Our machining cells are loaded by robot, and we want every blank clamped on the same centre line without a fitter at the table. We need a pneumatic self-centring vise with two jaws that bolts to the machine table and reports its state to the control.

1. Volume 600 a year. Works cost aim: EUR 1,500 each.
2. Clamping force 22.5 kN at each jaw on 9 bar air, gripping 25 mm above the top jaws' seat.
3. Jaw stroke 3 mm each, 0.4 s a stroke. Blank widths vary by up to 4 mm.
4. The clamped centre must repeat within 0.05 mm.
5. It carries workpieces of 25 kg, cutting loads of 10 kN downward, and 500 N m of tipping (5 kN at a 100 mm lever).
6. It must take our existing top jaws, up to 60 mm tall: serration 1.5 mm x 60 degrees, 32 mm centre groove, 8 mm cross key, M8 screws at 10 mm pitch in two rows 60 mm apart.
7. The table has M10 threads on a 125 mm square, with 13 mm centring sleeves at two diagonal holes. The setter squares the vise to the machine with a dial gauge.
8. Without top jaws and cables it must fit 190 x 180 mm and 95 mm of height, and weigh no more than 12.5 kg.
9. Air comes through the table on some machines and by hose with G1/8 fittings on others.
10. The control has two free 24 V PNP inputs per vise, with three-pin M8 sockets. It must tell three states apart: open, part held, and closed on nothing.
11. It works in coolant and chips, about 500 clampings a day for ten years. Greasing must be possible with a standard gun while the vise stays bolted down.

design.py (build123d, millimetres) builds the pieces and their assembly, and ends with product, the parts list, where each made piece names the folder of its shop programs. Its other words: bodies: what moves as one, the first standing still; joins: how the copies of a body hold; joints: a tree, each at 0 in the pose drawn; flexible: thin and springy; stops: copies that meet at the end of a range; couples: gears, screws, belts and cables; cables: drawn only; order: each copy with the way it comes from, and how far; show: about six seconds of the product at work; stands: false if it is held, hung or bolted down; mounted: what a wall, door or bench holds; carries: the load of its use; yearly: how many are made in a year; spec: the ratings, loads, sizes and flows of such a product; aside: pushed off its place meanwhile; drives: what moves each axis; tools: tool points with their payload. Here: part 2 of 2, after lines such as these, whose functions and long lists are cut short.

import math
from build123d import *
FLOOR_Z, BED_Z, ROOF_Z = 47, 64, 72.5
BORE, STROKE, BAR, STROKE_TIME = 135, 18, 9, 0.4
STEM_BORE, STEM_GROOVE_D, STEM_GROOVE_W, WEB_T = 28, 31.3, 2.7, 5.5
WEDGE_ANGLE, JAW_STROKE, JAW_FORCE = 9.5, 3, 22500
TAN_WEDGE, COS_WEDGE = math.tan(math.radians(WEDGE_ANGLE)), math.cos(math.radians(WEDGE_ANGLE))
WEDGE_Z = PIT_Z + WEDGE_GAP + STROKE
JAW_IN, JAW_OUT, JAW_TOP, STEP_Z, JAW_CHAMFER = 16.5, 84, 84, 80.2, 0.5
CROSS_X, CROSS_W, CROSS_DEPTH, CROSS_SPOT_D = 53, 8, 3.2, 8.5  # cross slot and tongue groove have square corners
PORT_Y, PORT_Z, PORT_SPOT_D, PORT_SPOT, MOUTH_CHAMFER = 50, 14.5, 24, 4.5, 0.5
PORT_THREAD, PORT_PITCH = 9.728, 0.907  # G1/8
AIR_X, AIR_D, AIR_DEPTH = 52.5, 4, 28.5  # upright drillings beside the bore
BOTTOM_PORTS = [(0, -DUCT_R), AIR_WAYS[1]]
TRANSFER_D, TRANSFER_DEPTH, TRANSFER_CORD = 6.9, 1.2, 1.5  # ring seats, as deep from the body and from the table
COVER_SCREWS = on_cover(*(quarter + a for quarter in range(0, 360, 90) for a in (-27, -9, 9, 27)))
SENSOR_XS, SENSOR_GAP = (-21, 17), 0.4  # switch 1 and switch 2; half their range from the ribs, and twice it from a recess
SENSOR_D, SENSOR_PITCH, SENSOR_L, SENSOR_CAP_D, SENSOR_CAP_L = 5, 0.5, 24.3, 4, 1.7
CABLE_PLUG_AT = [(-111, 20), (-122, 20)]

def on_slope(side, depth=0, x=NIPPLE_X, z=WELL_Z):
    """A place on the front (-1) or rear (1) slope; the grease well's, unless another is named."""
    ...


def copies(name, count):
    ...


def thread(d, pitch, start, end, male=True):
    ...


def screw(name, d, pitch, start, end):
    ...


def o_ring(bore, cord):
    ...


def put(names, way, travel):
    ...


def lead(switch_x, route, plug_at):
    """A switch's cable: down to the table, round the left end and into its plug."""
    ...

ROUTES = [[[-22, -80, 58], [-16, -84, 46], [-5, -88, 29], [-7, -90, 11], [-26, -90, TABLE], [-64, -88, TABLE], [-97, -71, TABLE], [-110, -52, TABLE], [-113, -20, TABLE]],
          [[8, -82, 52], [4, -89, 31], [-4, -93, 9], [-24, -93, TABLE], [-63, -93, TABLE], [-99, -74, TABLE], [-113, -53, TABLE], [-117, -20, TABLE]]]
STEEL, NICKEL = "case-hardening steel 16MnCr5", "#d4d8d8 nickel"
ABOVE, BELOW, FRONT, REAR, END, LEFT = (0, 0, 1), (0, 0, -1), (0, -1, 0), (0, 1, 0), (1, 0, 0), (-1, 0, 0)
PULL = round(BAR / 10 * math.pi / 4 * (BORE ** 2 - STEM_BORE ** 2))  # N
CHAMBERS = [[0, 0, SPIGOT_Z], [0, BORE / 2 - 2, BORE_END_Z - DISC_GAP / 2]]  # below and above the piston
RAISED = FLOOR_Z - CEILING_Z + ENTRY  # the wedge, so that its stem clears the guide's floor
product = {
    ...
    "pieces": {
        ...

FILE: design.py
        "Switch holder": {"folder": "switch_holder", "material": "aluminium 6061-T6", "finish": "dark grey anodised aluminium"},
        "Sliding nut": {"folder": "sliding_nut", "material": "steel C45", "finish": "blackened steel"},
        "Collar nut": {"folder": "collar_nut", "material": "brass C360", "finish": NICKEL},
        "Name plate": {"folder": "name_plate", "material": "aluminium 5052-H32", "finish": "#1248b4 anodised aluminium"},
        "Jaw plate screw": screw("low head socket screw DIN 7984 M6x12, 10.9", 6, 1, 0, -12),
        "Cover screw": screw("low head socket screw DIN 7984 M5x10, 10.9", 5, 0.8, 0, -10),
        "Holder screw": screw("low head socket screw DIN 7984 M5x12, 10.9", 5, 0.8, 0, -12),
        "Strip screw": screw("countersunk socket screw DIN 7991 M5x6, 10.9", 5, 0.8, -2.7, -6),
        "Piston screw": {"bought": "ISO4762 M10x25", "finish": "blackened steel"},
        "Purge port screw": {"bought": "ISO4026 M5x5"},
        "Grease port screw": {"bought": "ISO4026 M4x4"},
        "Duct screw": {"bought": "ISO4026 M4x3"},
        "Passage screw": {"bought": "ISO4026 M6x6"},
        "Cover pin": {"bought": "slotted spring pin ISO 8752 3 x 10, heavy duty, 6.32 kN", "material": "spring steel", "finish": "oiled spring steel", "grams": 0.326, "flexible": True},
        "Drain filter": {"bought": "sintered bronze filter insert M5", "material": "sintered bronze", "finish": "bronze", "grams": 0.5, "threads": thread(5, 0.8, 0, -5)},
        "Piston seal": o_ring(126, 3),  # the rings in outside grooves are stretched 2 to 5 %, and all go in greased
        "Piston joint seal": o_ring(16, 2),
        "Stem seal": o_ring(STEM_BORE, 2),
        "Cover seal": o_ring(130, 1.5),
        "Port seal": o_ring(4, TRANSFER_CORD),
        "Table seal": o_ring(4, TRANSFER_CORD),
        "Plug ring": o_ring(14, 1.5),
        "Grease nipple": {"bought": "grease nipple M6, DIN 71412 A, straight", "material": "zinc steel", "finish": "zinc steel", "grams": 3.1, "threads": thread(6, 1, -5.5, 0)},
        "Port plug": {"bought": "screw plug DIN908 G1/8, steel, hexagon socket 5", "material": "mild steel S235", "finish": "zinc steel", "grams": 7.1, "threads": thread(PORT_THREAD, PORT_PITCH, -1.4, -8)},
        "Port plug ring": {"bought": "flat sealing ring DIN 7603 10 x 14 x 1, aluminium", "material": "aluminium, annealed", "finish": "aluminium", "grams": 0.2},
        "Inductive switch": {"bought": "inductive proximity sensor M5x0.5 x 26, flush, 0.8 mm, PNP, normally open, 10 to 30 V DC, 100 mA, IP67, three-core cable", "material": "stainless steel 303",
                             "finish": "stainless steel", "grams": 3, "threads": thread(SENSOR_D, SENSOR_PITCH, 0, SENSOR_L)},
        "Switch washer": {"bought": "ISO7089 M5", "finish": "stainless steel"},
        "Cable plug": {"bought": "moulded cable plug M8 A, 3 pins, straight, 60 V, 3 A", "material": "TPU", "finish": "black plastic", "grams": 5},
    },
    "bodies": {
        "body": ["Body-1"],
        "piston": ["Wedge piston-1", "Piston disc-1", "Piston screw-1", "Piston seal-1", "Piston joint seal-1"],
        "right jaw": ["Base jaw-1", "Jaw plate-1", "Jaw plate screw-1"],
        "left jaw": ["Base jaw-2", "Jaw plate-2", "Jaw plate screw-2"],
    },
    "joins": [["Name plate-1", "Body-1", "glue"], ["Cover pin-1", "Bottom cover-1", "press"],
              # Medium thread locker, which seals and can be undone
              ["Piston screw-1", "Piston disc-1", "glue"], ["Passage screw-1", "Body-1", "glue"],
              *([name, "Bottom cover-1", "glue"] for name in ("Purge port screw-1", *copies("Grease port screw", 2), "Duct screw-1", "Drain filter-1")),
              # These rings hold by their own squeeze and come out by hand
              *([name, "Bottom cover-1", "press"] for name in copies("Table seal", 2)),
              *([f"Plug ring-{k}", other, "press"] for k in range(1, 5) for other in (f"Corner plug-{k}", "Body-1"))],
    "joints": [
        {"name": "piston", "type": "slide", "on": "body", "moves": "piston", "at": [0, 0, WEDGE_Z], "axis": [0, 0, 1], "range": [-STROKE, 0]},
        {"name": "right jaw", "type": "slide", "on": "body", "moves": "right jaw", "at": [CROSS_X, 0, BED_Z], "axis": [1, 0, 0], "range": [-STROKE * TAN_WEDGE, 0]},
        {"name": "left jaw", "type": "slide", "on": "body", "moves": "left jaw", "at": [-CROSS_X, 0, BED_Z], "axis": [-1, 0, 0], "range": [-STROKE * TAN_WEDGE, 0]},
    ],
    "couples": [{"follows": name, "drive": "piston", "ratio": TAN_WEDGE, "between": [f"Base jaw-{k}", "Wedge piston-1"]} for k, name in ((1, "right jaw"), (2, "left jaw"))],
    "stops": [{"joint": "piston", "at": 0, "between": ["Piston disc-1", "Body-1"]}, {"joint": "piston", "at": -STROKE, "between": ["Piston disc-1", "Bottom cover-1"]}],
    "drives": [{"joint": "piston", "by": ["Body-1", "Piston disc-1"], "rated": PULL, "peak": PULL, "speed": STROKE / STROKE_TIME, "brake": False}],
    "tools": [{"on": f"Base jaw-{k}", "at": [side * JAW_IN, 0, JAW_TOP + 25], "payload_kg": 25} for k, side in ((1, 1), (2, -1))],
    # Supply: compressed air, 2 to 9 bar, from the machine's 5/2 valve to the two bottom ports, on the closing side through a pilot-operated check valve and past a pressure switch; 24 V DC, 2 x 10 mA and 100 mA a signal at most, from the machine's control.
    # Switch 1 (open) reaches the control's first PNP input by cable 1, and switch 2 (clamped, once switch 1 is off) its second by cable 2: pin 1 +24 V, pin 3 0 V, pin 4 signal.
    # The control takes a part as held if switch 2 stays on and switch 1 off, with the pressure up; both off means shut on nothing, or on too small a part.
    # The vise has no board, brake or stop button; the machine's stop circuit keeps the clamping pressure on.
    "cables": [lead(*each) for each in zip(SENSOR_XS, ROUTES, CABLE_PLUG_AT)],
    "order": [
        # Each jaw is hooked on along its slant. With the wedge raised, the three pass into the body's left end; the wedge then sinks into its pocket and draws the jaws in.
        {"put": ["Wedge piston-1"]},
        *(put([f"Base jaw-{k}"], (side * TAN_WEDGE, 0, -1), 30) for k, side in ((1, 1), (2, -1))),
        {"group": "body", "steps": [{"put": ["Body-1"]}, put(["Stem seal-1"], BELOW, 45), put(["Passage screw-1"], LEFT, 10)]},
        {**put(["@body"], END, 175), "aside": {"Wedge piston-1": [0, 0, RAISED], "Base jaw-1": [RAISED * TAN_WEDGE, 0, 0], "Base jaw-2": [-RAISED * TAN_WEDGE, 0, 0]}},
        {"group": "disc", "steps": [{"put": ["Piston disc-1"]}, put(["Piston joint seal-1"], ABOVE, 12), put(["Piston seal-1"], ABOVE, 10)]},
        put(["@disc"], BELOW, 55),
        put(["Piston screw-1"], ABOVE, 50),
        {"group": "cover", "steps": [{"put": ["Bottom cover-1"]}, put(["Cover pin-1"], ABOVE, 15), put(["Cover seal-1"], ABOVE, 10), put(copies("Port seal", 4), ABOVE, 10),
                                     put(["Duct screw-1"], (AIR_X, -PORT_Y, 0), 10), put(["Drain filter-1", "Purge port screw-1", *copies("Grease port screw", 2)], BELOW, 10)]},
        put(["@cover"], BELOW, 15),
        put(copies("Cover screw", len(COVER_SCREWS)), BELOW, 20),
        put(copies("Table seal", 2), BELOW, 5),
        put(copies("Jaw plate", 2), ABOVE, 10),
        put(copies("Jaw plate screw", 2), ABOVE, 20),
        put(["Centre strip-1"], ABOVE, 10),
        put(copies("Strip screw", 2), ABOVE, 15),
        put(["Grease nipple-1", "Grease nipple-2", *copies("Port plug ring", 2), "Name plate-1"], END, 20),
        put(copies("Port plug", 2), END, 15),
        put(["Grease nipple-3"], on_slope(-1).z_dir, 20),
        put(["Grease nipple-4"], on_slope(1).z_dir, 20),
        {"group": "holder", "steps": [{"put": ["Switch holder-1"]}, put(copies("Sliding nut", 2), REAR, 8)]},
        put(["@holder"], FRONT, 15),
        put(["Holder screw-1"], FRONT, 20),
        *(step for k in (1, 2) for step in (  # nut and washer go on over the sensing face, since they can't pass the plug
            {"group": f"switch {k}", "steps": [{"put": [f"Inductive switch-{k}"]}, put([f"Collar nut-{k}"], REAR, 25), put([f"Switch washer-{k}"], REAR, 20)]},
            put([f"@switch {k}"], FRONT, 25))),
        # The corner plugs go in once the vise is bolted down
        *(step for k in range(1, 5) for step in (
            {"group": f"plug {k}", "steps": [{"put": [f"Corner plug-{k}"]}, put([f"Plug ring-{k}"], BELOW, 10)]}, put([f"@plug {k}"], ABOVE, 50))),
        put(copies("Cable plug", 2), ABOVE, 15),  # they come moulded onto the switches' cables
    ],
    "show": [{"move": {"piston": -STROKE}, "seconds": 1.5}, {"move": {"piston": 0}, "seconds": 1.5}] * 2,
    "carries": [{"on": copies("Base jaw", 2), "newtons": 10000}],
    "stands": False,
    "mounted": ["Body-1"],  # by four M10 x 40 screws, put in at installation and not drawn
    "spec": {
        "grams": 11300,
        "volts": 24,
        "mates": [["Body-1", "holes 125"], ["Body-1", "G1/8"], ["Base jaw-1", "M8"]],
        "work": [{"drive": "piston", "by": "fluid", "out": "right jaw", "travel": JAW_STROKE, "newtons": JAW_FORCE, "rated": PULL}],
        "flows": [{"of": "air", "bar": BAR, "in": [*way, 1], "out": chamber, "bore": 3} for way, chamber in zip(BOTTOM_PORTS, CHAMBERS)],
        "loads": [{"in": "Body-1", "bar": BAR}, {"joint": "right jaw", "newtons": JAW_FORCE}, {"joint": "left jaw", "newtons": JAW_FORCE}],
    },
}
